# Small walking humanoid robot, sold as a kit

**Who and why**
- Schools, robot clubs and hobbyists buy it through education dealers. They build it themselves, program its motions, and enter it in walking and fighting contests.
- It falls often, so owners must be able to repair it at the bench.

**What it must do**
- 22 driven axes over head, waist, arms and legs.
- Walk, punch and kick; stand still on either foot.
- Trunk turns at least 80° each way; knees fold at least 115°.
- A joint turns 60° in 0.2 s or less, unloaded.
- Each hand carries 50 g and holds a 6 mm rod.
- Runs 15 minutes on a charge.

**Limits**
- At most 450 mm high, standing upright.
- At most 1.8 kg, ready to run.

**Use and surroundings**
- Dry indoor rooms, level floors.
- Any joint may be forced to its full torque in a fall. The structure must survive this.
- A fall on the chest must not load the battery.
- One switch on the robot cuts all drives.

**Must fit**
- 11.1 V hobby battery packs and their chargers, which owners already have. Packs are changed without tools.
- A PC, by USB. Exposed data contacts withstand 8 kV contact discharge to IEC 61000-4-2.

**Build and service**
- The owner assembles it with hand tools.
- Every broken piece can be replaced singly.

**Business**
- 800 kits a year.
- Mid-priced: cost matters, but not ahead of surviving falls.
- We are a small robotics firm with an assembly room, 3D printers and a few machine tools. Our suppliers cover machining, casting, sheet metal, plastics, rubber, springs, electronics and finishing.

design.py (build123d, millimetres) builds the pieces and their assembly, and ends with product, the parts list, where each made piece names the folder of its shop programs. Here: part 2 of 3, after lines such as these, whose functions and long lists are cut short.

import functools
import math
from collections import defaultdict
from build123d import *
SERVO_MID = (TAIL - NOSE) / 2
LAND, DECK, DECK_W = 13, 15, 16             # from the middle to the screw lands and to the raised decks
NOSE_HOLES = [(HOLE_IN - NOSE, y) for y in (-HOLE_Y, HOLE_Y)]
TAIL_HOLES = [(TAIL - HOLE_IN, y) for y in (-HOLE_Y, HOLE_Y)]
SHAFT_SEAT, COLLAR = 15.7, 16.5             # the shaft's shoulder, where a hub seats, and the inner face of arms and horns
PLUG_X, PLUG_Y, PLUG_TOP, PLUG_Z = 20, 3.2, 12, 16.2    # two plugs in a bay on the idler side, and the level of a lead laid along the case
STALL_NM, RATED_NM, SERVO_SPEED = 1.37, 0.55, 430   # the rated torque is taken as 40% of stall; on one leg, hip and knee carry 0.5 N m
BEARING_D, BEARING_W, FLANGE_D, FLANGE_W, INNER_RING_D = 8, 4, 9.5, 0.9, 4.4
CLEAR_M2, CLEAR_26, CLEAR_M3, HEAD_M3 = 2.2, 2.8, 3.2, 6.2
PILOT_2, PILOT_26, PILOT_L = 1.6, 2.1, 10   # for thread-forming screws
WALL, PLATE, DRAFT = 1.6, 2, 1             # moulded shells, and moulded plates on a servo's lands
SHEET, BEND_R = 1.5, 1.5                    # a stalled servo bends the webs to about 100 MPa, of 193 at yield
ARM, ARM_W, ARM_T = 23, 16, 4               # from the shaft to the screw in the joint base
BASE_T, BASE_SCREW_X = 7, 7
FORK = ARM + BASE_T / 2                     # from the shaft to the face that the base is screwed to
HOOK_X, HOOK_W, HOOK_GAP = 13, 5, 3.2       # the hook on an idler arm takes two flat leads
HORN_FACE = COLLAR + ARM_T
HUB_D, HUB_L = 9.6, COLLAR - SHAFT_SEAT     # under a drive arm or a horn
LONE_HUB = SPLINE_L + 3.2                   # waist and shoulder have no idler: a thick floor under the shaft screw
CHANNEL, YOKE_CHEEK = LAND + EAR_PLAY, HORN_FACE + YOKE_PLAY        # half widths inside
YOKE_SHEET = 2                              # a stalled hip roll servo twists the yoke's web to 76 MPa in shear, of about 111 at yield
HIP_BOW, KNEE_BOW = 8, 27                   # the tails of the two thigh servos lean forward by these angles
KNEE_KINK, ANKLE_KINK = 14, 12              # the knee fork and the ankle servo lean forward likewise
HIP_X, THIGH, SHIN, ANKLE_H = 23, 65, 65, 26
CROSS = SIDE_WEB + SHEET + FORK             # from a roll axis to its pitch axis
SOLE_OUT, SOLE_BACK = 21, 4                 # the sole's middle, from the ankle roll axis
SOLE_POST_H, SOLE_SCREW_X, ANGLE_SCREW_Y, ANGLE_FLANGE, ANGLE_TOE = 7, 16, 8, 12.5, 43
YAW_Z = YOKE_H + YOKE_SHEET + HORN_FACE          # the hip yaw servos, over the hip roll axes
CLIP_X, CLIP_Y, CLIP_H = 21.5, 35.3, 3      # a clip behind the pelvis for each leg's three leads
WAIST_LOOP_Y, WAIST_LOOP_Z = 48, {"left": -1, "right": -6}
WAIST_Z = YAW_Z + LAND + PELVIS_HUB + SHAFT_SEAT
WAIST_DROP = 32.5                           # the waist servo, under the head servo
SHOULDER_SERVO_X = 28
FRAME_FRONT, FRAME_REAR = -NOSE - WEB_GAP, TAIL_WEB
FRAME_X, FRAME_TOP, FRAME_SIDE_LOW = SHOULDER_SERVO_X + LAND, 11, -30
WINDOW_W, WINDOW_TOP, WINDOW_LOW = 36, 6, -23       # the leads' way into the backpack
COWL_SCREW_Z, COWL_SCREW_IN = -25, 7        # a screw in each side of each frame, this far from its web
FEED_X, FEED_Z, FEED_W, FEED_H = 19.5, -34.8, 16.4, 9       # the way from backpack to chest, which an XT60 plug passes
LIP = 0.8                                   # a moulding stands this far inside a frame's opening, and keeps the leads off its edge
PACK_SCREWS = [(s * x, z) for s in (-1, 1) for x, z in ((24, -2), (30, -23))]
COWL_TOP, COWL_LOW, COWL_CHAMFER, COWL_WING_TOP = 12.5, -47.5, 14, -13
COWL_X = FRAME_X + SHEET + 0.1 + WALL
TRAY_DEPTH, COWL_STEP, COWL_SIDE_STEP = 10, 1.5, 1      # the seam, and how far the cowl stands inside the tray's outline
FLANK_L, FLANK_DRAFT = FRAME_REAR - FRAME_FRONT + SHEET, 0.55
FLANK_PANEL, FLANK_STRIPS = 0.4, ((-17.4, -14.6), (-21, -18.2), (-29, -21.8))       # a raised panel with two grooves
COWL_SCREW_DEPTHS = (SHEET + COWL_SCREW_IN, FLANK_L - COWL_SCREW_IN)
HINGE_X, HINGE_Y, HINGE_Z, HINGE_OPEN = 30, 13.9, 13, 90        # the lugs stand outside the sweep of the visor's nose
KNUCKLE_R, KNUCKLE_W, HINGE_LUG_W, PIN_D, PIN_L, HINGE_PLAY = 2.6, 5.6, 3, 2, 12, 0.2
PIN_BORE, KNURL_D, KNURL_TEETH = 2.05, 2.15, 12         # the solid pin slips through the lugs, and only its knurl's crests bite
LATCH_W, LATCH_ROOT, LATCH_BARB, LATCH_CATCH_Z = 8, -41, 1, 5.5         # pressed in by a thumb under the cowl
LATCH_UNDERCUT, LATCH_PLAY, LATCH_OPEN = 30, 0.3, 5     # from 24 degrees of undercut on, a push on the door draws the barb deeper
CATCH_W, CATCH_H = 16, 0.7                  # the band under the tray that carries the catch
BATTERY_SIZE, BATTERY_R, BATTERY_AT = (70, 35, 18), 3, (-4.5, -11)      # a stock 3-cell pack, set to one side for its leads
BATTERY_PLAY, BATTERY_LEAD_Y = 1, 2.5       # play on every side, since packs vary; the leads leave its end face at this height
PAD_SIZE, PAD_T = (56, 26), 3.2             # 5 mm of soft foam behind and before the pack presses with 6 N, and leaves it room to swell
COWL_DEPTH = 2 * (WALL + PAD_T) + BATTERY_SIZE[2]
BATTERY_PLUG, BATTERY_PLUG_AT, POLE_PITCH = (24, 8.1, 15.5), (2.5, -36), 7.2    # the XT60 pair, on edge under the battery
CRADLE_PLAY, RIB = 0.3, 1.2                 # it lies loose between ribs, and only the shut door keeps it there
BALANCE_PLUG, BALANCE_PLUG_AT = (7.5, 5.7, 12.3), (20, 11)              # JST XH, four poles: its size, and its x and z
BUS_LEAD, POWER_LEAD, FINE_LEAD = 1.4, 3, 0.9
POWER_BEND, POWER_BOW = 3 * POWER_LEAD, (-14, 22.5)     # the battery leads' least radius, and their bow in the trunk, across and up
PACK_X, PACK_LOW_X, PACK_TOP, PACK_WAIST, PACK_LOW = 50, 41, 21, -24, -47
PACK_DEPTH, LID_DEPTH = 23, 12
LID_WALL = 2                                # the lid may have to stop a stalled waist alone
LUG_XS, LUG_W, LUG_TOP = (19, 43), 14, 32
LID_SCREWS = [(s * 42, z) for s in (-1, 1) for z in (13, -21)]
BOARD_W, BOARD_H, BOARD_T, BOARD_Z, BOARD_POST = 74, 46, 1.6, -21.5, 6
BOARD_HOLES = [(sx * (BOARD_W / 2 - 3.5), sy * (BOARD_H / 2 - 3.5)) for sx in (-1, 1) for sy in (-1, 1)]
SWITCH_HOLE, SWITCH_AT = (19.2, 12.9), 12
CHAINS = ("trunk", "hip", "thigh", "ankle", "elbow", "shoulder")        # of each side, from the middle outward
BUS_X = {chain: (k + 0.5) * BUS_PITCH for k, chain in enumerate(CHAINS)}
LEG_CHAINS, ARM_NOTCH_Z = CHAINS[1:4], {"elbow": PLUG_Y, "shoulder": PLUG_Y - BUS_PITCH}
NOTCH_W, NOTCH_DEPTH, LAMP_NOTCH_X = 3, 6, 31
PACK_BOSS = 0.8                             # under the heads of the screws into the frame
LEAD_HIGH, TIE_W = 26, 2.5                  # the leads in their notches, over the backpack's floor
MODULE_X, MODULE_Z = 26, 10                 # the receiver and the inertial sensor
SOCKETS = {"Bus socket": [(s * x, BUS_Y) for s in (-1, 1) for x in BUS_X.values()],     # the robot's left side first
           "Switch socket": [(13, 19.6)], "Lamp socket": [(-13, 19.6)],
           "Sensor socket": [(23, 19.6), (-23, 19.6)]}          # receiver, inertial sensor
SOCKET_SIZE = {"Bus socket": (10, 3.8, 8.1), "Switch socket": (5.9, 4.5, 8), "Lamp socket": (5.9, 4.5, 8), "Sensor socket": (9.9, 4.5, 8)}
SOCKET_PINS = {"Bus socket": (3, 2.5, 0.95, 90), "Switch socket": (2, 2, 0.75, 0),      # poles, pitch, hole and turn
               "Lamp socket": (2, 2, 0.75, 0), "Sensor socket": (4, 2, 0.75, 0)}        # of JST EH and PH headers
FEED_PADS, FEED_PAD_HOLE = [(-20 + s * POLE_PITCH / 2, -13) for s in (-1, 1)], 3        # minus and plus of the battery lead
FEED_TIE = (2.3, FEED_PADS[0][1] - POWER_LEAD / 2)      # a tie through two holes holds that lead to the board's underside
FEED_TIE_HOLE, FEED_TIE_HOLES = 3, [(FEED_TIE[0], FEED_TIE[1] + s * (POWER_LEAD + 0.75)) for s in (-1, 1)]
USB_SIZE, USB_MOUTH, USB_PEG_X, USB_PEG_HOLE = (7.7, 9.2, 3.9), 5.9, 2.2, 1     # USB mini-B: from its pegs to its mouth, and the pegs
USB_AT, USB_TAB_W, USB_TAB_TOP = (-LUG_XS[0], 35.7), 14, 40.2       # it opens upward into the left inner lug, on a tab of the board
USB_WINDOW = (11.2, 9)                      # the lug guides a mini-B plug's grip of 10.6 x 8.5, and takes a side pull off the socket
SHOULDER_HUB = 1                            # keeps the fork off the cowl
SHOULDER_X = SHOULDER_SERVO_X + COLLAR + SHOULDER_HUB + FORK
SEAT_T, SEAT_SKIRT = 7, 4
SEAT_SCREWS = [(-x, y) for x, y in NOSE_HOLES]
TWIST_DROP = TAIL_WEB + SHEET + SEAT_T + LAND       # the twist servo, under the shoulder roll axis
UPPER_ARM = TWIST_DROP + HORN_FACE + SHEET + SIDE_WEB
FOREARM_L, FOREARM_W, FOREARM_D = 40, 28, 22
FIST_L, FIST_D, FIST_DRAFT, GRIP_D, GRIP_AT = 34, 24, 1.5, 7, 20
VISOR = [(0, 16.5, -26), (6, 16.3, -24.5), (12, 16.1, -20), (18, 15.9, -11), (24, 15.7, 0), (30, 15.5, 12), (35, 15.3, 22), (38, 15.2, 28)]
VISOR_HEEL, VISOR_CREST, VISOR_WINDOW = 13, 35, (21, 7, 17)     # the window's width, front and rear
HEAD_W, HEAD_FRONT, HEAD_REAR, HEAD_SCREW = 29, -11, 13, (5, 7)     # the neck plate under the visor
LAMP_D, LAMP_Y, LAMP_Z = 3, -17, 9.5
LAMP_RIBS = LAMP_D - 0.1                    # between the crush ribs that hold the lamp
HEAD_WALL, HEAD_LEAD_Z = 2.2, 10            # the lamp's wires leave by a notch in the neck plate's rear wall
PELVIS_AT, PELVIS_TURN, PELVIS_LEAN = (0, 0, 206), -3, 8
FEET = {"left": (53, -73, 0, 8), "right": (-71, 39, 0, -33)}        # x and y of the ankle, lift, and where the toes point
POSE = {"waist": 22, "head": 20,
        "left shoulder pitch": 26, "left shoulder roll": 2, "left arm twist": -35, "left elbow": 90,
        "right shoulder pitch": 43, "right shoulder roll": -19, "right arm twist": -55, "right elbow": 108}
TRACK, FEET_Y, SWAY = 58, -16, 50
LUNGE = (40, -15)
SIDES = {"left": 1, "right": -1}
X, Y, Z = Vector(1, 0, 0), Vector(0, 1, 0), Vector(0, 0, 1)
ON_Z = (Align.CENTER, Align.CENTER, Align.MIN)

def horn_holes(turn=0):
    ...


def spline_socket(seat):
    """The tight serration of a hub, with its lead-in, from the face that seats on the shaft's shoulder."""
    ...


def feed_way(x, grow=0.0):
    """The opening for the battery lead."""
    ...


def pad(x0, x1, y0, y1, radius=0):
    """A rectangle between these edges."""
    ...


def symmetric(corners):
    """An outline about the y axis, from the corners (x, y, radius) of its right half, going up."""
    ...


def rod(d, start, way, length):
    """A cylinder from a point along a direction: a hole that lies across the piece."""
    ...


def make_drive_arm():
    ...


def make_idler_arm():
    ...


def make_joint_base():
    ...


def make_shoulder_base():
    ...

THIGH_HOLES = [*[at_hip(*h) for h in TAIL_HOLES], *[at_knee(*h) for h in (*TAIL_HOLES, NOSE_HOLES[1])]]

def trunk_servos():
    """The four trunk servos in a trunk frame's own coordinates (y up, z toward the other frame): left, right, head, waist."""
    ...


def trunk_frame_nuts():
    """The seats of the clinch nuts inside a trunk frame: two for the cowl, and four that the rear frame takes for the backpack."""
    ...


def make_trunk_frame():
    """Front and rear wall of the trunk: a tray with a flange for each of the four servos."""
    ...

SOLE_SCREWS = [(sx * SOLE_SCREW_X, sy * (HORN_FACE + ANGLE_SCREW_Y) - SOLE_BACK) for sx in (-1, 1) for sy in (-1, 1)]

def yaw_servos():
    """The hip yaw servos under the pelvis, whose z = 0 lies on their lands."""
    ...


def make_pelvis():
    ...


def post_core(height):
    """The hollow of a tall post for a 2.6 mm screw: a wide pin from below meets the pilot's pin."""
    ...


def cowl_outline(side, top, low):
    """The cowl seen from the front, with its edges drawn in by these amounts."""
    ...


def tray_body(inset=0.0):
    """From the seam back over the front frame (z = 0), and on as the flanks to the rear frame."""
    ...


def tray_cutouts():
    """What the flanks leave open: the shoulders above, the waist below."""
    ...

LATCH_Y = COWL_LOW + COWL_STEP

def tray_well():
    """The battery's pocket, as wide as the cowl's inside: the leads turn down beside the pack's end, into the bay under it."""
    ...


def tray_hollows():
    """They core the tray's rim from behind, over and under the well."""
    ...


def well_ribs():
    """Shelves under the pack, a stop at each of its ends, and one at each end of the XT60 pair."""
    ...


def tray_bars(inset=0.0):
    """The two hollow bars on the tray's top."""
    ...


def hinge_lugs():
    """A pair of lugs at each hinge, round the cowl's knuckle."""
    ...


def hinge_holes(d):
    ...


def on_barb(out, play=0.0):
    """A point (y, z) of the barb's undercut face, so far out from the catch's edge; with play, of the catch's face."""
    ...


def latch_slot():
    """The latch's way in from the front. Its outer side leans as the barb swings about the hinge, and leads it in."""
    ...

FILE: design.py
def latch_notch():
    """The room for the barb behind the catch, whose face is undercut like the barb's."""
    with BuildPart() as notch:
        half, edge, outer = LATCH_W / 2 + 1.5, on_barb(0, LATCH_PLAY), on_barb(3, LATCH_PLAY)
        with BuildSketch(Plane.YZ):
            Polygon((outer[0], -1), (LATCH_Y + 1, -1), (LATCH_Y + 1, edge[1]), edge, outer, align=None)
        extrude(amount=LATCH_W, both=True)
        extrude(Plane.XY.offset(-1) * pad(-half, half, 2 * COWL_LOW, 0), TRAY_DEPTH, taper=DRAFT, mode=Mode.INTERSECT)
    return notch.part


def tray_holes():
    return [rod(CLEAR_26, (s * (FRAME_X + 0.5), COWL_SCREW_Z, -depth), s * X, 6) for s in (-1, 1) for depth in COWL_SCREW_DEPTHS]


def make_chest_tray():
    with BuildPart() as tray:
        add(tray_body())
        with BuildSketch(Plane.XY.offset(-2)):
            for low, top in FLANK_STRIPS:
                add(pad(-2 * COWL_X, 2 * COWL_X, low, top))
        add(extrude(amount=2 - FLANK_L, mode=Mode.PRIVATE) & tray_body(-FLANK_PANEL))
        add([tray_bars(), hinge_lugs()])
        extrude(Plane.XY.offset(TRAY_DEPTH) * pad(-CATCH_W / 2, CATCH_W / 2, COWL_LOW - CATCH_H, COWL_LOW + 1, 0.6), TRAY_DEPTH, dir=-Z, taper=-FLANK_DRAFT)
        add([tray_hollows(), tray_bars(WALL), tray_cutouts(), tray_well()], mode=Mode.SUBTRACT)
        chamfer(max(tray.faces().filter_by(Axis.Z).filter_by_position(Axis.Z, TRAY_DEPTH - 0.1, TRAY_DEPTH + 0.1), key=lambda f: f.area).inner_wires().edges(), 0.4)
        extrude(Plane.XY.offset(WALL) * well_ribs(), TRAY_DEPTH - WALL - 0.6, taper=FLANK_DRAFT)
        extrude(feed_way(-FEED_X), WALL, mode=Mode.SUBTRACT)
        add([latch_slot(), latch_notch(), *hinge_holes(PIN_BORE), *tray_holes()], mode=Mode.SUBTRACT)
    return tray.part


@functools.cache
def cowl_body(inset=0.0):
    """The breast, from the seam forward; it is flat before the battery."""
    with BuildPart() as body:
        for k in range(9):
            u = math.sin(math.radians(10 * k))
            draw_in = lambda size, power: inset + 0.8 * u + size * (1 - (1 - u ** power) ** (1 / power))
            with BuildSketch(Plane.XY.offset(TRAY_DEPTH + (COWL_DEPTH - TRAY_DEPTH - inset) * u / math.sin(math.radians(80)))):
                add(cowl_outline(COWL_SIDE_STEP + draw_in(9, 4), COWL_STEP + draw_in(8, 4), COWL_STEP + draw_in(18, 2.6)))
        loft()
    return body.part


def latch_slits():
    """They free the latch from the cowl's lower wall."""
    with BuildPart() as slits:
        with BuildSketch(Plane.XY.offset(TRAY_DEPTH)):
            for s in (-1, 1):
                add(Pos(s * (LATCH_W / 2 + 0.6), 0) * pad(-0.6, 0.6, COWL_LOW, LATCH_ROOT))
        extrude(amount=COWL_DEPTH - TRAY_DEPTH, taper=-FLANK_DRAFT)
    return slits.part


def cowl_ribs():
    """Two ribs that stand over the XT60 pair when the door is shut."""
    with BuildPart() as ribs:
        with BuildSketch(Plane.XY.offset(WALL + BATTERY_PLUG[2] + CRADLE_PLAY)):
            with Locations(BATTERY_PLUG_AT), GridLocations(BATTERY_PLUG[0] - 5, 0, 2, 1):
                Rectangle(RIB - 0.2, BATTERY_PLUG[1] - 2)
        extrude(amount=COWL_DEPTH / 2, taper=-FLANK_DRAFT)
        add(cowl_body(WALL / 2), mode=Mode.INTERSECT)
    return ribs.part


def make_chest_cowl():
    """The battery's door. Its rim stands on the tray all round, so that a fall on the chest goes past the pack into the frame."""
    with BuildPart() as cowl:
        add(cowl_body())
        heel = HINGE_Z - (HINGE_Y - COWL_TOP) + 0.05            # lies on the tray's top when the cowl is fully open
        for x in (-HINGE_X, HINGE_X):
            with BuildSketch(Plane.YZ.offset(x)):
                with Locations((HINGE_Y, HINGE_Z)):
                    Circle(KNUCKLE_R)
                add(pad(COWL_TOP - COWL_STEP - 1.2, HINGE_Y, HINGE_Z - KNUCKLE_R + 0.2, HINGE_Z + KNUCKLE_R - 0.2))
                add(pad(HINGE_Y, HINGE_Y + 4.2, heel, heel + 1.8, 0.4))
            extrude(amount=KNUCKLE_W / 2, both=True)
        add([cowl_body(WALL), latch_slits(), *hinge_holes(PIN_D + HINGE_PLAY)], mode=Mode.SUBTRACT)
        add(cowl_ribs())
        nose = LATCH_CATCH_Z - 3
        with BuildSketch(Plane.YZ):                             # the latch runs on into the tray; its ramp meets the catch at 25 degrees
            Polygon((LATCH_Y, TRAY_DEPTH), on_barb(-0.15), on_barb(LATCH_BARB), on_barb(LATCH_BARB, -0.5), (LATCH_Y + 0.6, nose),
                    (LATCH_Y + WALL - 0.1, nose), (LATCH_Y + WALL, TRAY_DEPTH), align=None)
        extrude(amount=LATCH_W / 2, both=True)
    return cowl.part


def pack_outline(inset=0.0):
    inner, outer = LUG_XS
    half, top, lug = LUG_W / 2 - inset, PACK_TOP - inset, LUG_TOP - inset
    return symmetric([(PACK_LOW_X - inset, PACK_LOW + inset, 5 - inset), (PACK_X - inset, PACK_WAIST, 12), (outer + half, lug, 4.5 - inset),
                      (outer - half, lug, 4.5 - inset), (outer - half, top, 1.5 + inset), (inner + half, top, 1.5 + inset),
                      (inner + half, lug, 4.5 - inset), (inner - half, lug, 4.5 - inset), (inner - half, top, 0.6 + inset)])


@functools.cache
def pack_body(depth, inset=0.0):
    """One half of the backpack, from its floor on z = 0 to its rim."""
    with BuildPart() as body:
        extrude(Plane.XY.offset(depth) * pack_outline(inset), depth - inset, dir=-Z, taper=0.6)
        if inset:
            fillet(body.edges().group_by(Axis.Z)[0], WALL / 3)
    return body.part


def switch_hole():
    with BuildPart() as hole:
        with Locations((0, PACK_TOP, SWITCH_AT)):
            Box(SWITCH_HOLE[0], 2 * WALL + 2, SWITCH_HOLE[1])
    return hole.part


def usb_window():
    """The shaft for the plug's grip, from the socket's mouth up through the lug."""
    with BuildPart() as window:
        mouth = BOARD_Z + USB_AT[1] + USB_MOUTH
        with BuildSketch(Plane((USB_AT[0], mouth, WALL + BOARD_POST + BOARD_T + USB_SIZE[2] / 2), x_dir=X, z_dir=Y)):
            RectangleRounded(*USB_WINDOW, 1)
        extrude(amount=LUG_TOP + 1 - mouth, taper=-FLANK_DRAFT)
    return window.part


def pack_notches():
    """Where the leads of arms, legs and head leave the backpack, on edge through the lid's rim; a tie on each is too big to follow."""
    with BuildPart() as notches:
        with BuildSketch(Plane.XY.offset(LID_DEPTH)):
            with Locations(*[(s * PACK_X, z) for s in (-1, 1) for z in ARM_NOTCH_Z.values()]):
                Rectangle(4 * WALL, NOTCH_W)
            with Locations(*[(s * BUS_X[chain], PACK_LOW) for s in (-1, 1) for chain in LEG_CHAINS], (LAMP_NOTCH_X, PACK_TOP)):
                Rectangle(NOTCH_W, 4 * WALL)
        extrude(amount=NOTCH_DEPTH, dir=-Z, taper=3 * DRAFT)
    return notches.part


def make_backpack():
    with BuildPart() as pack:
        add(pack_body(PACK_DEPTH))
        add(pack_body(PACK_DEPTH, WALL), mode=Mode.SUBTRACT)
        with Locations(*LID_SCREWS):
            Cone(2.9, 2.6, PACK_DEPTH, align=ON_Z)
        with Locations(*[(x, BOARD_Z + y) for x, y in BOARD_HOLES]):
            Cone(2.3, 2.1, WALL + BOARD_POST, align=ON_Z)
        with Locations(*LID_SCREWS):
            add(post_core(PACK_DEPTH), mode=Mode.SUBTRACT)
        with Locations(*[(x, BOARD_Z + y, WALL + BOARD_POST) for x, y in BOARD_HOLES]):
            Hole(PILOT_2 / 2, BOARD_POST)
        with Locations(*PACK_SCREWS):
            Cylinder(3, WALL + PACK_BOSS, align=ON_Z)
            Hole(CLEAR_26 / 2)
        window = pad(LIP - WINDOW_W / 2, WINDOW_W / 2 - LIP, WINDOW_LOW + LIP, WINDOW_TOP - LIP, 4 - LIP)
        extrude(window + feed_way(FEED_X), WALL, mode=Mode.SUBTRACT)
        add([switch_hole(), usb_window()], mode=Mode.SUBTRACT)
    return pack.part


def lid_wells(inset=0.0):
    with BuildPart() as wells:
        with Locations(*LID_SCREWS):
            Cone(2.9 + inset, 2.7 + inset, LID_DEPTH - WALL + inset, align=ON_Z)
    return wells.part


def make_backpack_lid():
    with BuildPart() as lid:
        add(pack_body(LID_DEPTH))
        chamfer(lid.edges().group_by(Axis.Z)[0], 0.8)
        add(pack_body(LID_DEPTH, LID_WALL), mode=Mode.SUBTRACT)
        add(pack_notches(), mode=Mode.SUBTRACT)
        add(lid_wells(WALL))
        add(lid_wells(), mode=Mode.SUBTRACT)
        with Locations(*LID_SCREWS):
            Hole(CLEAR_26 / 2)
        with BuildSketch():                                     # vents over the controller
            with Locations((0, BOARD_Z + 3)):
                with GridLocations(0, 5, 1, 6):
                    SlotOverall(40, 2)
        extrude(amount=LID_WALL, mode=Mode.SUBTRACT)
    return lid.part


def board_outline():
    with BuildSketch() as outline:
        Rectangle(BOARD_W, BOARD_H)
        add(pad(USB_AT[0] - USB_TAB_W / 2, USB_AT[0] + USB_TAB_W / 2, 0, USB_TAB_TOP))
        fillet(vertices().filter_by(lambda v: abs(v.X) > BOARD_W / 2 - 1), 2)
        fillet(vertices().filter_by(lambda v: abs(v.X - USB_AT[0]) < USB_TAB_W / 2 + 1), 1)
    return outline.sketch


def make_controller():
    with BuildPart() as board:
        extrude(board_outline(), BOARD_T)
        with Locations(*BOARD_HOLES):
            Hole(CLEAR_M2 / 2)
        for kind, (poles, pitch, hole, turn) in SOCKET_PINS.items():
            with Locations(*[Location(spot, turn) for spot in SOCKETS[kind]]), GridLocations(pitch, 0, poles, 1):
                Hole(hole / 2)
        with Locations(*FEED_PADS):
            Hole(FEED_PAD_HOLE / 2)
        with Locations(*FEED_TIE_HOLES):
            Hole(FEED_TIE_HOLE / 2)
        with Locations(USB_AT), GridLocations(2 * USB_PEG_X, 0, 2, 1):
            Hole(USB_PEG_HOLE / 2)
    return board.part


@functools.cache
def visor_body(inset=0.0):
    with BuildPart() as body:
        for k, (z, half, nose) in enumerate(VISOR):
            (z0, _, y0), (z1, _, y1) = VISOR[max(k - 1, 0)], VISOR[min(k + 1, len(VISOR) - 1)]
            lean = math.atan2(y1 - y0, z1 - z0)
            front, x = nose + inset * math.cos(lean), half - inset
            with BuildSketch(Plane.XY.offset(z - inset * math.sin(lean))):
                add(symmetric([(x - 4 + z / 15, front, 8 - z / 8 - inset), (x, front + 16, 20), (x, 60 - z / 10, 2)]))
        loft()
    return body.part


def visor_cutouts():
    """The open back under the crest."""
    with BuildPart() as cut:
        with BuildSketch(Plane.YZ):
            Polygon((VISOR_HEEL, -2), (70, -2), (70, 45), (VISOR_CREST + 0.5, 45), (VISOR_CREST, VISOR[-1][0] - 4), align=None)
        extrude(amount=20, both=True)
    return cut.part


def visor_window():
    with BuildPart() as window:
        extrude(Plane.XY.offset(20) * pad(-VISOR_WINDOW[0] / 2, VISOR_WINDOW[0] / 2, *VISOR_WINDOW[1:], 1.5), 20, taper=-2 * DRAFT)
    return window.part


def visor_holes():
    return [rod(CLEAR_M2, (s * (HEAD_W / 2 - 1), *HEAD_SCREW), s * X, 5) for s in (-1, 1)]


def visor_ribs():
    """Four ribs that stand on the neck plate, so that the visor can't tip about its screws."""
    with BuildPart() as ribs:
        with BuildSketch(Plane.XY.offset(PLATE)):
            with Locations(*[(s * HEAD_W / 2, y) for s in (-1, 1) for y in (HEAD_FRONT + 5, HEAD_REAR - 3)]):
                Rectangle(5, 0.9)
        extrude(amount=30, taper=-0.55)
        add(visor_body(WALL / 2), mode=Mode.INTERSECT)
    return ribs.part


def lamp_bore():
    """The lamp is pushed in from below, between three crush ribs."""
    with BuildPart() as bore:
        with BuildSketch():
            Circle(LAMP_D / 2 + 0.05)
            with PolarLocations(LAMP_RIBS / 2 + 0.3, 3, start_angle=90):
                Circle(0.3, mode=Mode.SUBTRACT)
        extrude(amount=10)
    return bore.part


def make_visor():
    with BuildPart() as visor:
        add(visor_body())
        add(visor_body(WALL), mode=Mode.SUBTRACT)
        add(visor_ribs())
        add(visor_cutouts(), mode=Mode.SUBTRACT)
        add(visor_window(), mode=Mode.SUBTRACT)
        boss = Cone(2.6, 2.8, 8, align=ON_Z, mode=Mode.PRIVATE)     # holds the lamp
        add(Pos(0, LAMP_Y, LAMP_Z + 1) * boss & visor_body(WALL / 2))
        add(Pos(0, LAMP_Y, LAMP_Z) * lamp_bore(), mode=Mode.SUBTRACT)
        add(visor_holes(), mode=Mode.SUBTRACT)
    return visor.part


def head_base_holes():
    return [rod(PILOT_2, (s * HEAD_W / 2, *HEAD_SCREW), -s * X, 5) for s in (-1, 1)]


def make_head_base():
    """The neck plate on the head servo's shaft, with a post at each side for the visor."""
    with BuildPart() as base:
        x = HEAD_W / 2 + 0.2
        extrude(pad(-x, x, HEAD_FRONT, HEAD_REAR, 5), PLATE, taper=DRAFT)
        Cone(5.6, 5.5, ARM_T, align=ON_Z)
        for s in (-1, 1):
            extrude(Pos(s * (x - 2.5), HEAD_SCREW[0]) * pad(-2.5, 2.5, -2.8, 2.8), 11, taper=2 * DRAFT)
        extrude(pad(-9.5, 9.5, HEAD_REAR - HEAD_WALL, HEAD_REAR), 18, taper=DRAFT)
        notch = Plane.XY.offset(HEAD_LEAD_Z - 1) * pad(-1.1, 1.1, HEAD_REAR - 2 * HEAD_WALL, HEAD_REAR + 1)     # a tie on the wires is too big to follow
        extrude(notch, HEAD_LEAD_Z, taper=-DRAFT, mode=Mode.SUBTRACT)
        add(rod(HUB_D, (0, 0, 0), -Z, HUB_L))
        add(spline_socket(Plane((0, 0, -HUB_L), x_dir=-Y, z_dir=Z)), mode=Mode.SUBTRACT)
        Hole(CLEAR_M3 / 2)
        add(head_base_holes(), mode=Mode.SUBTRACT)
    return base.part


# ======================================================================== where every copy goes, and in which order
# Each range is that of the joint's own two links; the controller keeps other links apart, and rests hanging arms 3 degrees out, clear of the hips.
# In degrees from upright with hanging arms
RANGES = {"waist": (-90, 90), "head": (-90, 90), "shoulder pitch": (-135, 135), "shoulder roll": (-25, 160), "arm twist": (-90, 90),
          "elbow": (0, 120), "hip yaw": (-30, 60), "hip roll": (-15, 45), "hip pitch": (-30, 100), "knee": (0, 130),
          "ankle pitch": (-60, 60), "ankle roll": (-30, 30)}
# The side of its link on which a servo's lead comes in, for the left limbs; these servos pass it on to the next by their second socket
INLETS = {"hip yaw": -X, "hip roll": Z, "hip pitch": Y, "knee": Y, "ankle pitch": -Y, "ankle roll": Z,
          "shoulder pitch": Z, "shoulder roll": -X, "arm twist": -X, "elbow": Z, "head": X, "waist": -X}
PASS_ON = ("hip yaw", "hip pitch", "ankle pitch", "shoulder pitch", "arm twist")
FLIP = Rot(180, 0, 0)
PLACES, BODIES, FRAMES, SERVOS, HOOKS = defaultdict(list), defaultdict(list), {}, {}, {}
JOINS, JOINTS, DRIVES, STOPS, LIMBS = [], [], [], [], []


def frame(origin, x_dir, z_dir):
    return Plane(origin, x_dir=x_dir, z_dir=z_dir).location


def point(place, at=(0, 0, 0)):
    return (place * Pos(at)).position


def direction(place, way=Z):
    return point(place, way) - place.position


def put(piece, body, place):
    PLACES[piece].append(place)
    BODIES[body].append(f"{piece}-{len(PLACES[piece])}")
    return BODIES[body][-1]


def step(copies, place, way=Z, travel=40):
    """One step of assembly: the copies come from `way`, as seen in `place`."""
    return {"put": copies, "from": direction(place, way), "travel": travel}


def fit(piece, body, place, way=Z, travel=40):
    return step([put(piece, body, place)], place, way, travel)


def screws(piece, body, face, spots=((0, 0),)):
    """Screws whose heads bear on the z = 0 of `face`."""
    return step([put(piece, body, face * Pos(*spot)) for spot in spots], face, travel=20)


def cheek_screws(body, servo, holes, inside=CHANNEL):
    """The screws through both cheeks of a bracket into a servo's lands."""
    return [screws("Servo screw", body, servo * turn * Pos(Z=inside + SHEET), [(x, s * y) for x, y in holes]) for s, turn in ((1, Pos()), (-1, FLIP))]


def group(name, steps, place, way=Z, travel=60, side=None):
    """Steps done aside, then brought in; with `side`, first sideways and then the last 5 mm along `way`."""
    move = {"path": [direction(place, way) * 5, direction(place, side) * travel]} if side else {"from": direction(place, way), "travel": travel}
    return [{"group": name, "steps": steps}, {"put": ["@" + name], **move}]


def kind_of(name):
    return name.removeprefix("left ").removeprefix("right ")


def hinge(name, on, moves, at, axis):
    angle, (low, high) = POSE[name], RANGES[kind_of(name)]
    FRAMES[moves] = FRAMES[on] * Location(at, axis, angle)
    JOINTS.append({"name": name, "type": "hinge", "on": on, "moves": moves, "at": FRAMES[moves].position,
                   "axis": direction(FRAMES[moves], axis), "range": [low - angle, high - angle]})
    return FRAMES[moves]


def servo(name, body, case, driven, output, way=Z):
    """Places a joint's servo: the case on one link, the output on the other."""
    pair = [put("Servo case", body, case), put("Servo output", driven, output)]
    SERVOS[name] = (body, case, pair[0])
    DRIVES.append({"joint": name, "by": pair, "rated": RATED_NM, "peak": STALL_NM, "speed": SERVO_SPEED, "brake": False})
    return step(pair, case, way, 50)


def servo_socket(name, onward=False):
    """The top of the plug that feeds this servo, or of the one that leads onward; z points out of the socket."""
    (body, case, _), inlet = SERVOS[name], INLETS[kind_of(name)]
    toward = Vector(-inlet.X if name.startswith("right") else inlet.X, inlet.Y, inlet.Z) * (-1 if onward else 1)
    return case * Pos(PLUG_X, math.copysign(PLUG_Y, direction(case, Y).dot(direction(FRAMES[body], toward))), -PLUG_TOP) * FLIP


def plug_in(name):
    """Pushes a servo's plugs home, straight through the opening that its bracket has for the deck."""
    body, case, copy = SERVOS[name]
    plugs = [put("Servo plug", body, servo_socket(name, onward)) for onward in (False, True)[:1 + (kind_of(name) in PASS_ON)]]
    JOINS.extend([plug, copy, "snap"] for plug in plugs)
    return step(plugs, case, -Z, 20)


def shaft_screw(body, output, face=HORN_FACE):
    return screws("Shaft screw", body, output * Pos(Z=face))


def idler(piece, body, servo_body, output):
    """An idler arm or a free horn with its bearing pressed in: these steps, and the step for the axle screw."""
    seat = output * FLIP * Pos(Z=COLLAR)
    bearing = seat * Pos(Z=-FLANGE_W)
    holder, outer, inner = put(piece, body, seat), put("Bearing outer ring", body, bearing), put("Bearing inner ring", servo_body, bearing)
    JOINS.append([outer, holder, "press"])
    return [step([holder], seat), step([outer, inner], seat, -Z, 12)], screws("Shaft screw", servo_body, bearing * Pos(Z=BEARING_W))


def base_place(output):
    return output * frame((FORK, 0, 0), Z, -X)


def joint_base(body, output, under=SHEET):
    """The base of a fork, screwed to what lies under it."""
    base = base_place(output)
    return [fit("Joint base", body, base), screws("Base screw", body, base * FLIP * Pos(Z=under), [(-BASE_SCREW_X, 0), (BASE_SCREW_X, 0)])]


def drive_arm(body, output):
    return fit("Drive arm", body, output * Pos(Z=COLLAR))


def arm_screw(body, output):
    return screws("Arm screw", body, output * Pos(ARM, 0, HORN_FACE))


def idler_arm(name, body, servo_body, output):
    """Closes a fork on its idler side."""
    pressed, axle = idler("Idler arm", body, servo_body, output)
    HOOKS[body] = output * FLIP * Pos(HOOK_X, 0, HORN_FACE + HOOK_GAP / 2)
    return [*group(name + " idler arm", pressed, output, -Z), arm_screw(body, output * FLIP), axle]


def horn_screws(body, output, inside=HORN_FACE, sheet=SHEET):
    return screws("Horn screw", body, output * Pos(Z=inside + sheet), [(h.X, h.Y) for h in horn_holes()])


def bracket_screws(body, bracket):
    return cheek_screws(body, bracket, [NOSE_HOLES[1], TAIL_HOLES[1]])

def leg_angles(side, x, y, lift, toes):
    """The six angles that put this leg's sole level at this place."""
    s = SIDES[side]
    foot = (FRAMES["pelvis"] * Pos(s * HIP_X, 0, 0)).inverse() * Pos(x, y, ANKLE_H + lift) * Rot(Z=toes)
    across = foot.position.cross(direction(foot, Y)).normalized()           # square to the plane that the leg folds in
    yaw, roll = math.degrees(math.atan2(across.Y, across.X)), -math.degrees(math.asin(across.Z))
    foot = (Rot(Z=yaw) * Rot(Y=roll)).inverse() * foot
    heel = direction(foot, Y)
    pitch = math.degrees(math.atan2(heel.Z, heel.Y))
    ankle = foot.position + X.cross(heel) * CROSS + Z * CROSS               # from the hip pitch axis
    knee = 2 * math.degrees(math.acos(ankle.length / (THIGH + SHIN)))
    hip = knee / 2 - math.degrees(math.atan2(ankle.Y, -ankle.Z))
    tilt = math.degrees(math.asin(direction(foot, Z).X))
    angles = {"hip yaw": s * yaw, "hip roll": -s * roll, "hip pitch": hip, "knee": knee, "ankle pitch": knee - hip - pitch, "ankle roll": -s * tilt}
    return {f"{side} {name}": angle for name, angle in angles.items()}


def clinched_frame(place, nuts):
    """A trunk frame with so many of its clinch nuts."""
    steps = [fit("Trunk frame", "trunk", place)]
    for seat in trunk_frame_nuts()[:nuts]:
        steps.append(fit("Clinch nut", "trunk", place * seat.location, travel=10))
        JOINS.append([*steps[-1]["put"], *steps[0]["put"], "press"])
    return steps


def cowl_screws(depth):
    """A screw in each flank of the chest tray. They spring the flanks up to 0.6 in, onto the frames; the tray is drawn as moulded"""
    x, y = COWL_X + FLANK_PANEL + (TRAY_DEPTH + depth + 2.5) * math.tan(math.radians(FLANK_DRAFT)), FRAME_FRONT - SHEET + depth
    return [screws("Frame screw", "trunk", FRAMES["trunk"] * frame((s * x, y, COWL_SCREW_Z), Y, s * X)) for s in (-1, 1)]


def lay_chest():
    """The tray stays on the frames. To change the battery: hold the cowl shut, press the latch, lift the cowl, and lift out the pack.
    Then pick the XT60 pair from its cradle: the slack in the trunk lets it come 35 mm clear of the tray, where two hands pull it apart."""
    chest = FRAMES["trunk"] * frame((0, FRAME_FRONT - SHEET, 0), X, -Y)
    pack, under = chest * Pos(*BATTERY_AT, WALL + PAD_T), BATTERY_AT[1] - (BATTERY_SIZE[1] + BALANCE_PLUG[1]) / 2
    battery = [put("Battery", "trunk", pack), put("Balance plug", "trunk", chest * Pos(BALANCE_PLUG_AT[0], under, BALANCE_PLUG_AT[1]))]
    steps = [fit("Chest tray", "trunk", chest, travel=90), *cowl_screws(COWL_SCREW_DEPTHS[0]), fit("Battery pad", "trunk", pack * Pos(Z=-PAD_T)),
             fit("Battery plug", "trunk", chest * Pos(*BATTERY_PLUG_AT, WALL)), step(battery, chest),
             *group("cowl", [fit("Chest cowl", "cowl", chest), fit("Battery pad", "cowl", pack * Pos(Z=BATTERY_SIZE[2]), -Z)], chest),
             *[fit("Hinge pin", "trunk", chest * frame((s * (HINGE_X + PIN_L / 2), HINGE_Y, HINGE_Z), Y, s * X), travel=30) for s in (-1, 1)]]
    JOINS.extend([["Battery pad-1", "Chest tray-1", "glue"], ["Battery pad-2", "Chest cowl-1", "glue"],
                  ["Hinge pin-1", "Chest tray-1", "press"], ["Hinge pin-2", "Chest tray-1", "press"]])
    pair, root = ["Chest cowl-1", "Chest tray-1"], COWL_DEPTH - 5
    LIMBS.append({"name": "cowl latch", "of": pair[0], "box": [[-LATCH_W / 2 - 0.5, COWL_LOW, 0], [LATCH_W / 2 + 0.5, LATCH_ROOT, root]],
                  "at": point(chest, (0, LATCH_ROOT, root)), "axis": direction(chest, X), "range": [0, LATCH_OPEN]})
    aside = {name: angle - POSE[name] for name, angle in arm("right", 20, 20, 0, 90).items()}
    JOINTS.append({"name": "cowl", "type": "hinge", "on": "trunk", "moves": "cowl", "at": point(chest, (0, HINGE_Y, HINGE_Z)), "axis": direction(chest, -X),
                   "range": [0, HINGE_OPEN], "holds_by": pair, "after": {**aside, "cowl latch": LATCH_OPEN}})
    STOPS.extend({"joint": "cowl", "at": angle, "between": pair} for angle in (0, HINGE_OPEN))
    return steps


def lay_trunk():
    trunk = FRAMES["trunk"]
    front, rear = trunk * frame((0, FRAME_FRONT, 0), -X, Y), trunk * frame((0, FRAME_REAR, 0), X, -Y)
    steps = clinched_frame(front, 2)
    cases = [front * plane.location for plane in trunk_servos()]
    outputs = {"left shoulder pitch": ("left shoulder", FRAMES["left shoulder"] * frame((SHOULDER_SERVO_X - SHOULDER_X, 0, 0), -Y, X)),
               "right shoulder pitch": ("right shoulder", FRAMES["right shoulder"] * frame((SHOULDER_X - SHOULDER_SERVO_X, 0, 0), -Y, -X)),
               "head": ("head", FRAMES["head"] * frame((0, 0, 0), -Y, Z)), "waist": ("pelvis", FRAMES["pelvis"] * frame((0, 0, WAIST_Z), -Y, -Z))}
    for case, (name, (driven, output)) in zip(cases, outputs.items()):      # their sockets face inward, so each is plugged before it goes in
        plugged = [servo(name, "trunk", case, driven, output), plug_in(name)]
        steps += [*group(name + " servo", plugged, case, X, 50), screws("Servo screw", "trunk", case * Pos(Z=LAND + SHEET), NOSE_HOLES)]
    steps += [*group("rear frame", clinched_frame(rear, 6), rear, -Z),
              *[screws("Servo screw", "trunk", case * Pos(Z=LAND + SHEET), TAIL_HOLES) for case in cases]]

    top = FRAMES["pelvis"] * Pos(Z=YAW_Z + LAND)
    pelvis = [fit("Pelvis", "pelvis", top)]
    for side, plane in zip(SIDES, yaw_servos()):
        case = top * plane.location
        pelvis += [servo(f"{side} hip yaw", "pelvis", case, f"{side} yoke", yaw_output(side)),
                   screws("Servo screw", "pelvis", case * FLIP * Pos(Z=LAND + PLATE), NOSE_HOLES + TAIL_HOLES), plug_in(f"{side} hip yaw")]
    steps += [*group("pelvis", pelvis, top, -Z), shaft_screw(*outputs["waist"], SHAFT_SEAT + LONE_HUB), *lay_chest()]
    for side in SIDES:
        body, output = outputs[f"{side} shoulder pitch"]
        steps += [fit("Shoulder base", body, output * Pos(Z=COLLAR + SHOULDER_HUB)), shaft_screw(body, output, SHAFT_SEAT + LONE_HUB)]
    return steps


def yaw_output(side):
    """The hip yaw shaft stands 45 degrees off mid-travel, as the holes in the yoke's web do."""
    return FRAMES[f"{side} yoke"] * frame((0, 0, YAW_Z), -SIDES[side] * X - Y, -Z)


def lay_backpack():
    pack = FRAMES["trunk"] * frame((0, FRAME_REAR + SHEET, 0), -X, Y)
    board = pack * Pos(0, BOARD_Z, WALL + BOARD_POST)
    steps = [fit("Backpack", "trunk", pack), screws("Frame screw", "trunk", pack * Pos(Z=WALL + PACK_BOSS), PACK_SCREWS),
             fit("Main switch", "trunk", pack * frame((0, PACK_TOP - 0.12, SWITCH_AT), X, Y)),
             fit("Receiver", "trunk", pack * Pos(MODULE_X, MODULE_Z, WALL)), fit("Inertial sensor", "trunk", pack * Pos(-MODULE_X, MODULE_Z, WALL))]
    JOINS.append(["Main switch-1", "Backpack-1", "snap"])
    JOINS.extend([copy, "Backpack-1", "glue"] for copy in ("Receiver-1", "Inertial sensor-1"))      # double-sided tape
    soldered = [fit("Controller", "trunk", board)]
    spots = {piece: [Pos(x, y, BOARD_T) * Rot(Z=SOCKET_PINS[piece][3]) for x, y in SOCKETS[piece]] for piece in SOCKETS}
    for piece, places in {**spots, "USB socket": [Pos(*USB_AT, BOARD_T) * Rot(Z=180)]}.items():
        copies = [put(piece, "trunk", board * place) for place in places]
        soldered.append(step(copies, board))
        JOINS.extend([copy, "Controller-1", "solder"] for copy in copies)
    soldered.append({"put": [put("Battery lead tie", "trunk", board * Pos(*FEED_TIE))], "in_place": "tied"})
    JOINS.append(["Battery lead tie-1", "Controller-1", "tie"])
    inside = LID_WALL + TIE_W / 2 + 0.7                             # a tie lies just inside each notch
    ties = [*[frame((s * (PACK_X - inside), z, LEAD_HIGH), -Z, X) for s in (-1, 1) for z in ARM_NOTCH_Z.values()],
            *[frame((s * BUS_X[chain], PACK_LOW + inside, LEAD_HIGH), -Z, Y) for s in (-1, 1) for chain in LEG_CHAINS],
            frame((-LAMP_NOTCH_X, PACK_TOP - inside, LEAD_HIGH), -Z, Y)]
    tied = {"put": [put("Cable tie", "trunk", pack * tie) for tie in ties], "in_place": "tied"}
    lid = pack * Pos(Z=PACK_DEPTH + LID_DEPTH) * Rot(Y=180)
    return [*steps, *group("controller", soldered, board), screws("Cover screw", "trunk", board * Pos(Z=BOARD_T), BOARD_HOLES), tied,
            fit("Backpack lid", "trunk", lid, -Z), screws("Arm screw", "trunk", pack * Pos(Z=PACK_DEPTH + WALL), LID_SCREWS)]


def lay_head():
    neck = FRAMES["head"] * Pos(Z=COLLAR)
    tie = neck * frame((0, HEAD_REAR - HEAD_WALL - TIE_W / 2, HEAD_LEAD_Z), X, Y)
    steps = [fit("Head base", "head", neck), shaft_screw("head", FRAMES["head"]), {"put": [put("Cable tie", "head", tie)], "in_place": "tied"},
             *group("visor", [fit("Visor", "head", neck), fit("Lamp", "head", neck * Pos(0, LAMP_Y, LAMP_Z), -Z, 20)], neck)]
    JOINS.append(["Lamp-1", "Visor-1", "press"])
    return steps + [screws("Cover screw", "head", neck * frame((s * VISOR[1][1], *HEAD_SCREW), Y, s * X)) for s in (-1, 1)]


def lay_leg(side):
    s = SIDES[side]
    yoke, hip, thigh, shin, ankle, foot = (f"{side} {link}" for link in ("yoke", "hip", "thigh", "shin", "ankle", "foot"))
    out, inward = s * X, -s * X

    def lean(angle, up):
        return Vector(0, -math.sin(math.radians(angle)), up * math.cos(math.radians(angle)))

    def roll_block(name, body, driven, origin, web, fork):
        """A roll servo in its side bracket, with the base of the pitch fork and the horn."""
        bracket, output = FRAMES[body] * frame(origin, out, out.cross(web)), FRAMES[driven] * frame((0, 0, 0), inward, -Y)
        steps = [fit("Side bracket", body, bracket), *joint_base(body, fork)]
        servo_step = servo(name, body, FRAMES[body] * frame(origin, out, -Y), driven, output)
        servo_step["from"] = direction(bracket, -Y)
        return [*steps, servo_step, *bracket_screws(body, bracket), plug_in(name), fit("Horn", driven, output * Pos(Z=COLLAR))], output

    # thigh: two servos between two plates
    hip_fork = FRAMES[hip] * frame((s * SERVO_MID, 0, -CROSS), Z, inward)
    knee_fork = FRAMES[shin] * frame((0, 0, 0), lean(KNEE_KINK, -1), inward)
    ankle_fork = FRAMES[ankle] * frame((0, 0, 0), -Z, inward)
    plates = FRAMES[thigh] * frame((0, 0, 0), -Z, -X)
    holes = [(h.X, h.Y) for h in THIGH_HOLES]
    upper, lower = cheek_screws(thigh, plates, holes, LAND)
    leg = [fit("Thigh plate", thigh, plates * Pos(Z=-LAND - SHEET)),
           servo(f"{side} hip pitch", thigh, FRAMES[thigh] * frame((0, 0, 0), lean(HIP_BOW, -1), inward), hip, hip_fork, s * Z),
           servo(f"{side} knee", thigh, FRAMES[thigh] * frame((0, 0, -THIGH), lean(KNEE_BOW, 1), inward), shin, knee_fork, s * Z),
           lower, fit("Thigh plate", thigh, plates * Pos(Z=LAND)), upper, plug_in(f"{side} hip pitch"), plug_in(f"{side} knee")]

    # hip block
    block, hip_output = roll_block(f"{side} hip roll", hip, yoke, (0, 0, 0), -Z, hip_fork)
    leg += [drive_arm(hip, hip_fork), shaft_screw(hip, hip_fork), *group(hip, block, hip_fork, -Z, side=X), arm_screw(hip, hip_fork),
            *idler_arm(hip, hip, thigh, hip_fork)]

    # shin
    case = FRAMES[shin] * frame((0, 0, -SHIN), lean(ANKLE_KINK, 1), inward)
    block = [fit("Shin frame", shin, FRAMES[shin] * Rot(X=-KNEE_KINK) * Pos(Z=-FORK)), *joint_base(shin, knee_fork),
             servo(f"{side} ankle pitch", shin, case, ankle, ankle_fork, -X), *cheek_screws(shin, case, TAIL_HOLES), plug_in(f"{side} ankle pitch")]
    leg += [drive_arm(shin, knee_fork), shaft_screw(shin, knee_fork), *group(shin, block, knee_fork, -Z, side=X), arm_screw(shin, knee_fork),
            *idler_arm(shin, shin, thigh, knee_fork)]

    # ankle block and foot
    block, output = roll_block(f"{side} ankle roll", ankle, foot, (-s * SERVO_MID, 0, -CROSS), Z, ankle_fork)
    pressed, axle = idler("Free horn", foot, ankle, output)
    block += [shaft_screw(foot, output), *group(foot + " free horn", pressed, output, -Z), axle]
    for hand, turn, horn in ((s, 0, output), (-s, 180, output * FLIP)):
        angle = FRAMES[foot] * Rot(Z=turn) * Pos(Y=-HORN_FACE)
        block += [fit("Foot angle" if hand > 0 else "Foot angle mirrored", foot, angle, -Y), horn_screws(foot, horn)]
    sole = FRAMES[foot] * Pos(s * SOLE_OUT, SOLE_BACK, -ANKLE_H)
    block += [fit("Sole", foot, sole, -Z), screws("Sole screw", foot, sole * Pos(Z=SOLE_POST_H + SHEET), SOLE_SCREWS)]
    leg += [drive_arm(ankle, ankle_fork), shaft_screw(ankle, ankle_fork), *group(foot, block, ankle_fork, -Z, 90, side=X),
            arm_screw(ankle, ankle_fork), *idler_arm(ankle, ankle, shin, ankle_fork)]

    # the yoke on the yaw servo, and the leg into the yoke
    yaw = yaw_output(side)
    pressed, axle = idler("Free horn", yoke, hip, hip_output)
    hanger = [fit("Hip yoke", yoke, FRAMES[yoke]), fit("Horn", yoke, yaw * Pos(Z=COLLAR), -Z), horn_screws(yoke, yaw, sheet=YOKE_SHEET),
              *group(yoke + " free horn", pressed, hip_output, side=s * Y), horn_screws(yoke, hip_output * FLIP, YOKE_CHEEK, YOKE_SHEET)]
    return [*group(yoke, hanger, yaw), shaft_screw(yoke, yaw, HORN_FACE + YOKE_SHEET), *group(f"{side} leg", leg, FRAMES[hip], -Z, 80),
            horn_screws(yoke, hip_output, YOKE_CHEEK, YOKE_SHEET), shaft_screw(yoke, hip_output), axle]


def lay_arm(side):
    s = SIDES[side]
    shoulder, upper, elbow, forearm = (f"{side} {link}" for link in ("shoulder", "upper arm", "elbow block", "forearm"))
    shoulder_fork, elbow_fork = FRAMES[shoulder] * frame((0, 0, 0), -s * X, -Y), FRAMES[forearm] * frame((0, 0, 0), -Z, -s * X)
    roll, twist = FRAMES[upper] * frame((0, 0, 0), -Z, -Y), FRAMES[upper] * frame((0, 0, -TWIST_DROP), Y, -Z)
    twist_output = FRAMES[elbow] * frame((0, 0, UPPER_ARM - TWIST_DROP), -Y, -Z)

    # upper arm: the roll servo over the twist servo
    seat = twist * FLIP * Pos(Z=LAND)
    arm = [servo(f"{side} arm twist", upper, twist, elbow, twist_output), fit("Arm seat", upper, seat),
           screws("Servo screw", upper, seat * Pos(Z=PLATE), TAIL_HOLES), plug_in(f"{side} arm twist"), fit("Tail bracket", upper, roll, -X),
           screws("Seat screw", upper, seat * Pos(Z=SEAT_T + SHEET), NOSE_HOLES), screws("Horn screw", upper, seat * Pos(Z=SEAT_T + SHEET), SEAT_SCREWS),
           servo(f"{side} shoulder roll", upper, roll, shoulder, shoulder_fork, -X), *cheek_screws(upper, roll, TAIL_HOLES),
           plug_in(f"{side} shoulder roll")]

    # elbow
    bracket = FRAMES[elbow] * frame((0, 0, 0), Y, X)
    hanger = [fit("Elbow bracket", elbow, bracket), fit("Horn", elbow, twist_output * Pos(Z=COLLAR), -Z), horn_screws(elbow, twist_output)]
    arm += [*group(elbow, hanger, twist_output), shaft_screw(elbow, twist_output, HORN_FACE + SHEET),
            servo(f"{side} elbow", elbow, FRAMES[elbow] * frame((0, 0, 0), Y, -s * X), forearm, elbow_fork, s * Y), *bracket_screws(elbow, bracket),
            plug_in(f"{side} elbow")]

    # forearm and fist
    box = FRAMES[forearm] * frame((0, 0, -FORK), X, -Z)
    grip = box * Pos(0, -FIST_D / 2, FOREARM_L) * Rot(X=-FIST_DRAFT) * frame((0, WALL, GRIP_AT), X, -Y)
    hand = [fit("Forearm", forearm, box), *joint_base(forearm, elbow_fork, WALL), fit("Fist", forearm, box * Pos(Z=FOREARM_L)),
            screws("Arm screw", forearm, box * Pos(Z=FOREARM_L + PLATE)), fit("Grommet", forearm, grip, travel=10)]
    hand[2]["travel"] = hand[4]["travel"] = FOREARM_L + 10
    arm += [drive_arm(forearm, elbow_fork), shaft_screw(forearm, elbow_fork), *group(forearm, hand, elbow_fork, -Z, side=X),
            arm_screw(forearm, elbow_fork), *idler_arm(forearm, forearm, elbow, elbow_fork),
            drive_arm(shoulder, shoulder_fork), shaft_screw(shoulder, shoulder_fork)]
    return [*group(f"{side} arm", arm, shoulder_fork, travel=120), arm_screw(shoulder, shoulder_fork), *idler_arm(shoulder, shoulder, upper, shoulder_fork)]


def lay_robot():
    FRAMES["pelvis"], BODIES["pelvis"] = Pos(PELVIS_AT) * Rot(Z=PELVIS_TURN) * Rot(X=PELVIS_LEAN), []
    hinge("waist", "pelvis", "trunk", (0, 0, WAIST_Z + WAIST_DROP), Z)
    hinge("head", "trunk", "head", (0, 0, 0), Z)
    for side, s in SIDES.items():
        POSE.update(leg_angles(side, *FEET[side]))
        for name, on, moves, at, axis in (
                ("hip yaw", None, "yoke", (s * HIP_X, 0, 0), s * Z), ("hip roll", "yoke", "hip", (0, 0, 0), -s * Y),
                ("hip pitch", "hip", "thigh", (s * SERVO_MID, 0, -CROSS), -X), ("knee", "thigh", "shin", (0, 0, -THIGH), X),
                ("ankle pitch", "shin", "ankle", (0, 0, -SHIN), -X), ("ankle roll", "ankle", "foot", (-s * SERVO_MID, 0, -CROSS), -s * Y)):
            hinge(f"{side} {name}", f"{side} {on}" if on else "pelvis", f"{side} {moves}", at, axis)
        for name, on, moves, at, axis in (
                ("shoulder pitch", None, "shoulder", (s * SHOULDER_X, 0, 0), -X), ("shoulder roll", "shoulder", "upper arm", (0, 0, 0), -s * Y),
                ("arm twist", "upper arm", "elbow block", (0, 0, -UPPER_ARM), s * Z), ("elbow", "elbow block", "forearm", (0, 0, 0), -X)):
            hinge(f"{side} {name}", f"{side} {on}" if on else "trunk", f"{side} {moves}", at, axis)
    folded = next(joint for joint in JOINTS if joint["name"] == "right elbow")
    folded["after"] = {"right arm twist": -POSE["right arm twist"]}
    return [*lay_trunk(), *lay_head(), *lay_leg("left"), *lay_leg("right"), *lay_arm("left"), *lay_arm("right"),
            *cowl_screws(COWL_SCREW_DEPTHS[1]), *lay_backpack()]


def lead(d, colour, *corners):
    """A lead through these corners (body, point), rounded at each with as wide a bend as its two runs allow."""
    points = [p for _, p in corners]
    runs = [b - a for a, b in zip(points, points[1:])]
    through = [[corners[0][0], points[0], runs[0].normalized()]]
    for k, (before, after) in enumerate(zip(runs, runs[1:]), 1):
        reach = min(before.length / (1 if k == 1 else 2), after.length / (1 if k == len(runs) - 1 else 2))
        for way, along in ((before.normalized(), -reach), (after.normalized(), reach)):
            if (points[k] + way * along - through[-1][1]).length > 1.5 and (points[k] + way * along - points[-1]).length > 1.5:
                through.append([corners[k][0], points[k] + way * along, way])
    return {"d": d, "finish": f"{colour} rubber", "through": [*through, [corners[-1][0], points[-1], runs[-1].normalized()]]}


def on(body, *spots, s=1):
    """Corners in a link's frame; with s = -1 mirrored for the right side."""
    return [(body, point(FRAMES[body], (s * x, y, z))) for x, y, z in spots]


def plug(name, onward=False, run=6 * BUS_LEAD, rise=PLUG_Z - PLUG_TOP):
    """The start of a lead on a servo: out of its plug, then so far toward the tail."""
    top = servo_socket(name, onward)
    return [(SERVOS[name][0], point(top, at)) for at in ((0, 0, 0), (0, 0, rise), (run, 0, rise))[:3 if run else 2]]


def hook(body, toward, before=17, after=17, level=0):
    """The two corners between which a lead crosses the idler arm of this link, under its hook."""
    way = math.copysign(1, direction(HOOKS[body], Y).dot(direction(FRAMES[body], toward)))
    return [(body, point(HOOKS[body], (0, way * y, level * (BUS_LEAD + 0.1) / 2))) for y in (-before, after)]


def in_chest(*spots):
    """Corners ahead of the front frame: across, up and forward."""
    return on("trunk", *[(x, FRAME_FRONT - SHEET - z, y) for x, y, z in spots])


def in_pack(*spots):
    """Corners in the backpack's own coordinates."""
    return on("trunk", *[(-x, FRAME_REAR + SHEET + z, y) for x, y, z in spots])


def socket(piece, k, height, pole=0):
    """The start of a lead on a plug of the controller, up to this height over the backpack's floor."""
    x, y = SOCKETS[piece][k]
    return in_pack((x + pole, BOARD_Z + y, WALL + BOARD_POST + BOARD_T + SOCKET_SIZE[piece][2]), (x + pole, BOARD_Z + y, height))


def bus_leads(side):
    """The six chains of one side, each as the corners of its leads."""
    s, high, rear = SIDES[side], LEAD_HIGH, FRAME_REAR + SHEET

    def via(link, *spots):
        return on(link if link in FRAMES else f"{side} {link}", *spots, s=s)

    def start(chain):
        return socket("Bus socket", CHAINS.index(chain) + len(CHAINS) * (s < 0), high)

    def onward(joint, **way):
        return plug(f"{side} {joint}", True, **way)

    def to(joint, **way):
        return plug(f"{side} {joint}", **way)[::-1]

    def clip_x(chain):
        return CLIP_X + (LEG_CHAINS.index(chain) - 1) * (BUS_LEAD + 0.3)

    def to_clip(chain):
        """Out of the backpack, round the service loop for the waist's whole turn, and up through the pelvis's clip: 140 mm from tie to clip."""
        x, clip, low = BUS_X[chain], clip_x(chain), WAIST_LOOP_Z[side]
        return (start(chain) + via("trunk", (x, rear + high, -44), (x, rear + high, -66), (x + 4, rear + high + 3, low - WAIST_Z - WAIST_DROP))
                + via("pelvis", (clip, WAIST_LOOP_Y, low), (clip, CLIP_Y, 36)))

    def to_hip(chain, level):
        """Over the clip, round the loop for hip yaw and roll, and through the hook on the hip's fork."""
        x = clip_x(chain)
        return (to_clip(chain) + via("pelvis", (x, CLIP_Y, 58), (x + 7, CLIP_Y + 9, 58), (x + 7, CLIP_Y + 9, 36)) + via("yoke", (8 + level, 52 + level, 0))
                + via("hip", (30 + level, 44 + level, -34)) + hook(f"{side} hip", -Y, level=level))

    def to_arm(chain):
        """Out of the backpack's side, and round the loop for the shoulder."""
        z, k = ARM_NOTCH_Z[chain], CHAINS.index(chain) - 4
        return start(chain) + via("trunk", (PACK_X - 11, rear + high, z), (PACK_X + 13 - 3 * k, rear + high, z), (61 - 3 * k, 56, -36), (60 - 3 * k, 40 - 2 * k, -84 + 6 * k))

    inner, spine = SHOULDER_SERVO_X - PLUG_Z, "head" if s > 0 else "waist"
    return [
        start("trunk") + via("trunk", (inner, rear + high, PLUG_Y)) + to("shoulder pitch"),
        onward("shoulder pitch", run=0) + via("trunk", (inner, rear + 4, -PLUG_Y), (PLUG_Y, rear + 4, -PLUG_Z)) + plug(spine, run=0)[::-1],
        to_clip("hip") + via("pelvis", (HIP_X - PLUG_Y, CLIP_Y, YAW_Z + PLUG_Z)) + to("hip yaw", run=0),
        onward("hip yaw") + via("pelvis", (38, 40, 60), (38, 44, 36)) + via("yoke", (16, 48, 8)) + to("hip roll", run=0, rise=20),
        to_hip("thigh", -1) + via("thigh", (25.5, 13, -18), (24, 5, -40)) + to("hip pitch", run=13),
        onward("hip pitch") + to("knee"),
        to_hip("ankle", 1) + via("thigh", (28, 13, -18), (27, -16, -37), (26, 8, -56)) + hook(f"{side} shin", -Y) + via("shin", (25.5, -13, -33)) + to("ankle pitch", run=11.5),
        onward("ankle pitch", run=11.5) + via("shin", (25.5, -3, -33), (26, -17, -54)) + hook(f"{side} ankle", Y, 20, 15) + to("ankle roll", run=13.5),
        to_arm("shoulder") + via("upper arm", (-PLUG_Y, 46, -40)) + to("shoulder roll", run=0, rise=22),
        to_arm("elbow") + via("upper arm", (-PLUG_Y - 3, 50, -56)) + to("arm twist", run=18),
        onward("arm twist", run=22.5) + via("upper arm", (4, 50, -58)) + via("elbow block", (8, 50, 20)) + to("elbow", run=22.5)]


def power_leads(pole, colour):
    """One pole from the pack's end face down to the XT60 pair, and from the pair to the controller.
    The bow in the trunk holds 35 mm of slack, and a pull on it ends at the tie under the board."""
    (plug_x, plug_y), (plug_l, _, plug_h), (pad_x, pad_y) = BATTERY_PLUG_AT, BATTERY_PLUG, FEED_PADS[pole > 0]
    end, top, z = BATTERY_AT[0] + BATTERY_SIZE[0] / 2, WALL + (plug_h + POLE_PITCH) / 2, WALL + (plug_h - pole * POLE_PITCH) / 2
    side, exit_z, outer = end + POWER_BEND, max(z, top - POWER_LEAD), pole < 0
    front_x, rear_x = plug_x - plug_l / 2 - POWER_BEND - outer * (POWER_LEAD + 1), FEED_X - 2 * pole
    run_y, under = FEED_TIE[1] + pole * POWER_LEAD / 2, WALL + BOARD_POST - POWER_LEAD / 2
    (out, up), middle, span = POWER_BOW, (FRAME_FRONT + FRAME_REAR) / 2, POWER_BEND + 1
    past_plus = [(pad_x + POWER_LEAD, BOARD_Z + run_y, under)] if outer else []         # both lie flat, with their bare ends bent up into the pads
    return [lead(POWER_LEAD, colour, *in_chest((end, BATTERY_LEAD_Y, exit_z), (side, BATTERY_LEAD_Y, exit_z), (side, (BATTERY_LEAD_Y + plug_y) / 2, (exit_z + z) / 2),
                                               (side, plug_y, z), (plug_x + plug_l / 2, plug_y, z))),
            lead(POWER_LEAD, colour, *in_chest((plug_x - plug_l / 2, plug_y, z), (front_x, plug_y, z)),
                 *on("trunk", (front_x, middle - span, plug_y), (front_x + out, middle - span, plug_y + up),
                     (front_x + out, middle + span, plug_y + up), (-rear_x, middle + span, BOARD_Z + run_y)),
                 *in_pack((rear_x, BOARD_Z + run_y, under), (FEED_TIE[0] - TIE_W, BOARD_Z + run_y, under), *past_plus, (pad_x, BOARD_Z + pad_y, under)))]


def leads():
    rear, wires = FRAME_REAR + SHEET, []
    for pole, colour in ((-1, "black"), (1, "red")):
        wires += [
            *power_leads(pole, colour),
            lead(FINE_LEAD, "red", *in_pack((3.5 * pole, 3.9, SWITCH_AT), (3.5 * pole, 1, SWITCH_AT), (3.5 * pole, 1, 22.5 - pole)),
                 *socket("Switch socket", 0, 22.5 - pole, -pole)[::-1]),
            lead(FINE_LEAD, colour, *on("head", *[(x * pole, y, COLLAR + z) for x, y, z in (
                (1.25, LAMP_Y, LAMP_Z - 4), (1.25, LAMP_Y, 2.7), (1, -9, 2.7), (0.5, -5, HEAD_LEAD_Z), (0.5, 3, HEAD_LEAD_Z), (0.5, 24, HEAD_LEAD_Z))]),
                 *on("trunk", (-34, 22 + pole / 2, 20 + pole / 2), *[(x, y, z + pole / 2) for x, y, z in (      # the loop for the head's turn
                     (-36, 33, 17), (-10, 32.5, 17), (18, 32.5, 17), (LAMP_NOTCH_X, 30, 25))]),
                 *on("trunk", (LAMP_NOTCH_X + pole / 2, 48, 27), (LAMP_NOTCH_X + pole / 2, rear + LEAD_HIGH, 27)),
                 *in_pack((-LAMP_NOTCH_X - pole / 2, 8, LEAD_HIGH)), *socket("Lamp socket", 0, LEAD_HIGH, -pole)[::-1])]
    end, y = BATTERY_AT[0] + BATTERY_SIZE[0] / 2, BATTERY_AT[1] - (BATTERY_SIZE[1] + BALANCE_PLUG[1]) / 2
    x, z = BALANCE_PLUG_AT[0] + BALANCE_PLUG[0] / 2, BALANCE_PLUG_AT[1] + BALANCE_PLUG[2] / 2
    wires.append(lead(FINE_LEAD, "white", *in_chest((end, BATTERY_LEAD_Y, z), (end + 4, BATTERY_LEAD_Y, z), (end + 4, y, z), (x, y, z))))
    for k, (x, height) in enumerate(((MODULE_X + 4, 6), (-MODULE_X - 4, 5))):
        wires.append(lead(FINE_LEAD, "white", *in_pack((x, MODULE_Z, WALL + height), (x, MODULE_Z, 22)), *socket("Sensor socket", k, 22)[::-1]))
    return [*[lead(BUS_LEAD, "grey", *corners) for side in SIDES for corners in bus_leads(side)], *wires]


def arm(side, pitch, roll, twist, elbow):
    return {f"{side} shoulder pitch": pitch, f"{side} shoulder roll": roll, f"{side} arm twist": twist, f"{side} elbow": elbow}


def show():
    def legs(sway, left=(0, 0), right=(0, 0)):
        return {name: angle for (side, s), (forward, lift) in zip(SIDES.items(), (left, right))
                for name, angle in leg_angles(side, s * TRACK / 2 - sway, FEET_Y - forward, lift, PELVIS_TURN + 3 * s).items()}

    def kick(side, other):
        sway = SWAY * SIDES[other]
        raised = legs(sway, **{side: (10, 25)})
        return [(0.3, raised), (0.35, {**legs(sway, **{side: (85, 42)}), **arm(side, -25, 30, 0, 60), **arm(other, 50, 45, 0, 60)}),
                (0.35, raised), (0.3, {**legs(sway), **guard})]

    guard = {**arm("left", 20, 20, -10, 100), **arm("right", 20, 20, -10, 100)}
    lunge = {name: angle for side, (x, y, lift, toes) in FEET.items() for name, angle in leg_angles(side, x - LUNGE[0], y - LUNGE[1], lift, toes).items()}
    keys = [(0.5, {"waist": -30, "head": 30, **arm("left", 95, 15, -10, 5), **arm("right", 10, 20, -10, 105)}),
            (0.6, {"waist": 45, "head": -45, **arm("left", 10, 20, -10, 105), **arm("right", 95, 15, -10, 5)}),
            (0.6, {"waist": 0, "head": 0, **guard, **lunge}),
            (0.7, legs(SWAY)),
            *kick("right", "left"),
            (1.0, legs(-SWAY)),
            *kick("left", "right"),
            (0.6, {"head": 60, **legs(0), **arm("left", 0, 140, 20, 30), **arm("right", 0, 140, 20, 30)}),
            (0.6, {"head": -40, **legs(SWAY), **guard}),
            (0.7, lunge),
            (0.6, dict(POSE))]
    return [{"move": {name: angle - POSE[name] for name, angle in key.items()}, "seconds": seconds} for seconds, key in keys]


def copies(piece, shape):
    return [place * shape for place in PLACES[piece]]


if __name__ == "__main__":
    order = lay_robot()
    assembly = Compound(children=[
        *copies("Pelvis", make_pelvis()),  # Pelvis
        *copies("Trunk frame", make_trunk_frame()),  # Trunk frame
        *copies("Chest tray", make_chest_tray()),  # Chest tray
        *copies("Chest cowl", make_chest_cowl()),  # Chest cowl
        *copies("Backpack", make_backpack()),  # Backpack
        *copies("Backpack lid", make_backpack_lid()),  # Backpack lid
        *copies("Controller", make_controller()),  # Controller
        *copies("Head base", make_head_base()),  # Head base
        *copies("Visor", make_visor()),  # Visor
        *copies("Shoulder base", make_shoulder_base()),  # Shoulder base
        *copies("Joint base", make_joint_base()),  # Joint base
        *copies("Drive arm", make_drive_arm()),  # Drive arm
        *copies("Idler arm", make_idler_arm()),  # Idler arm
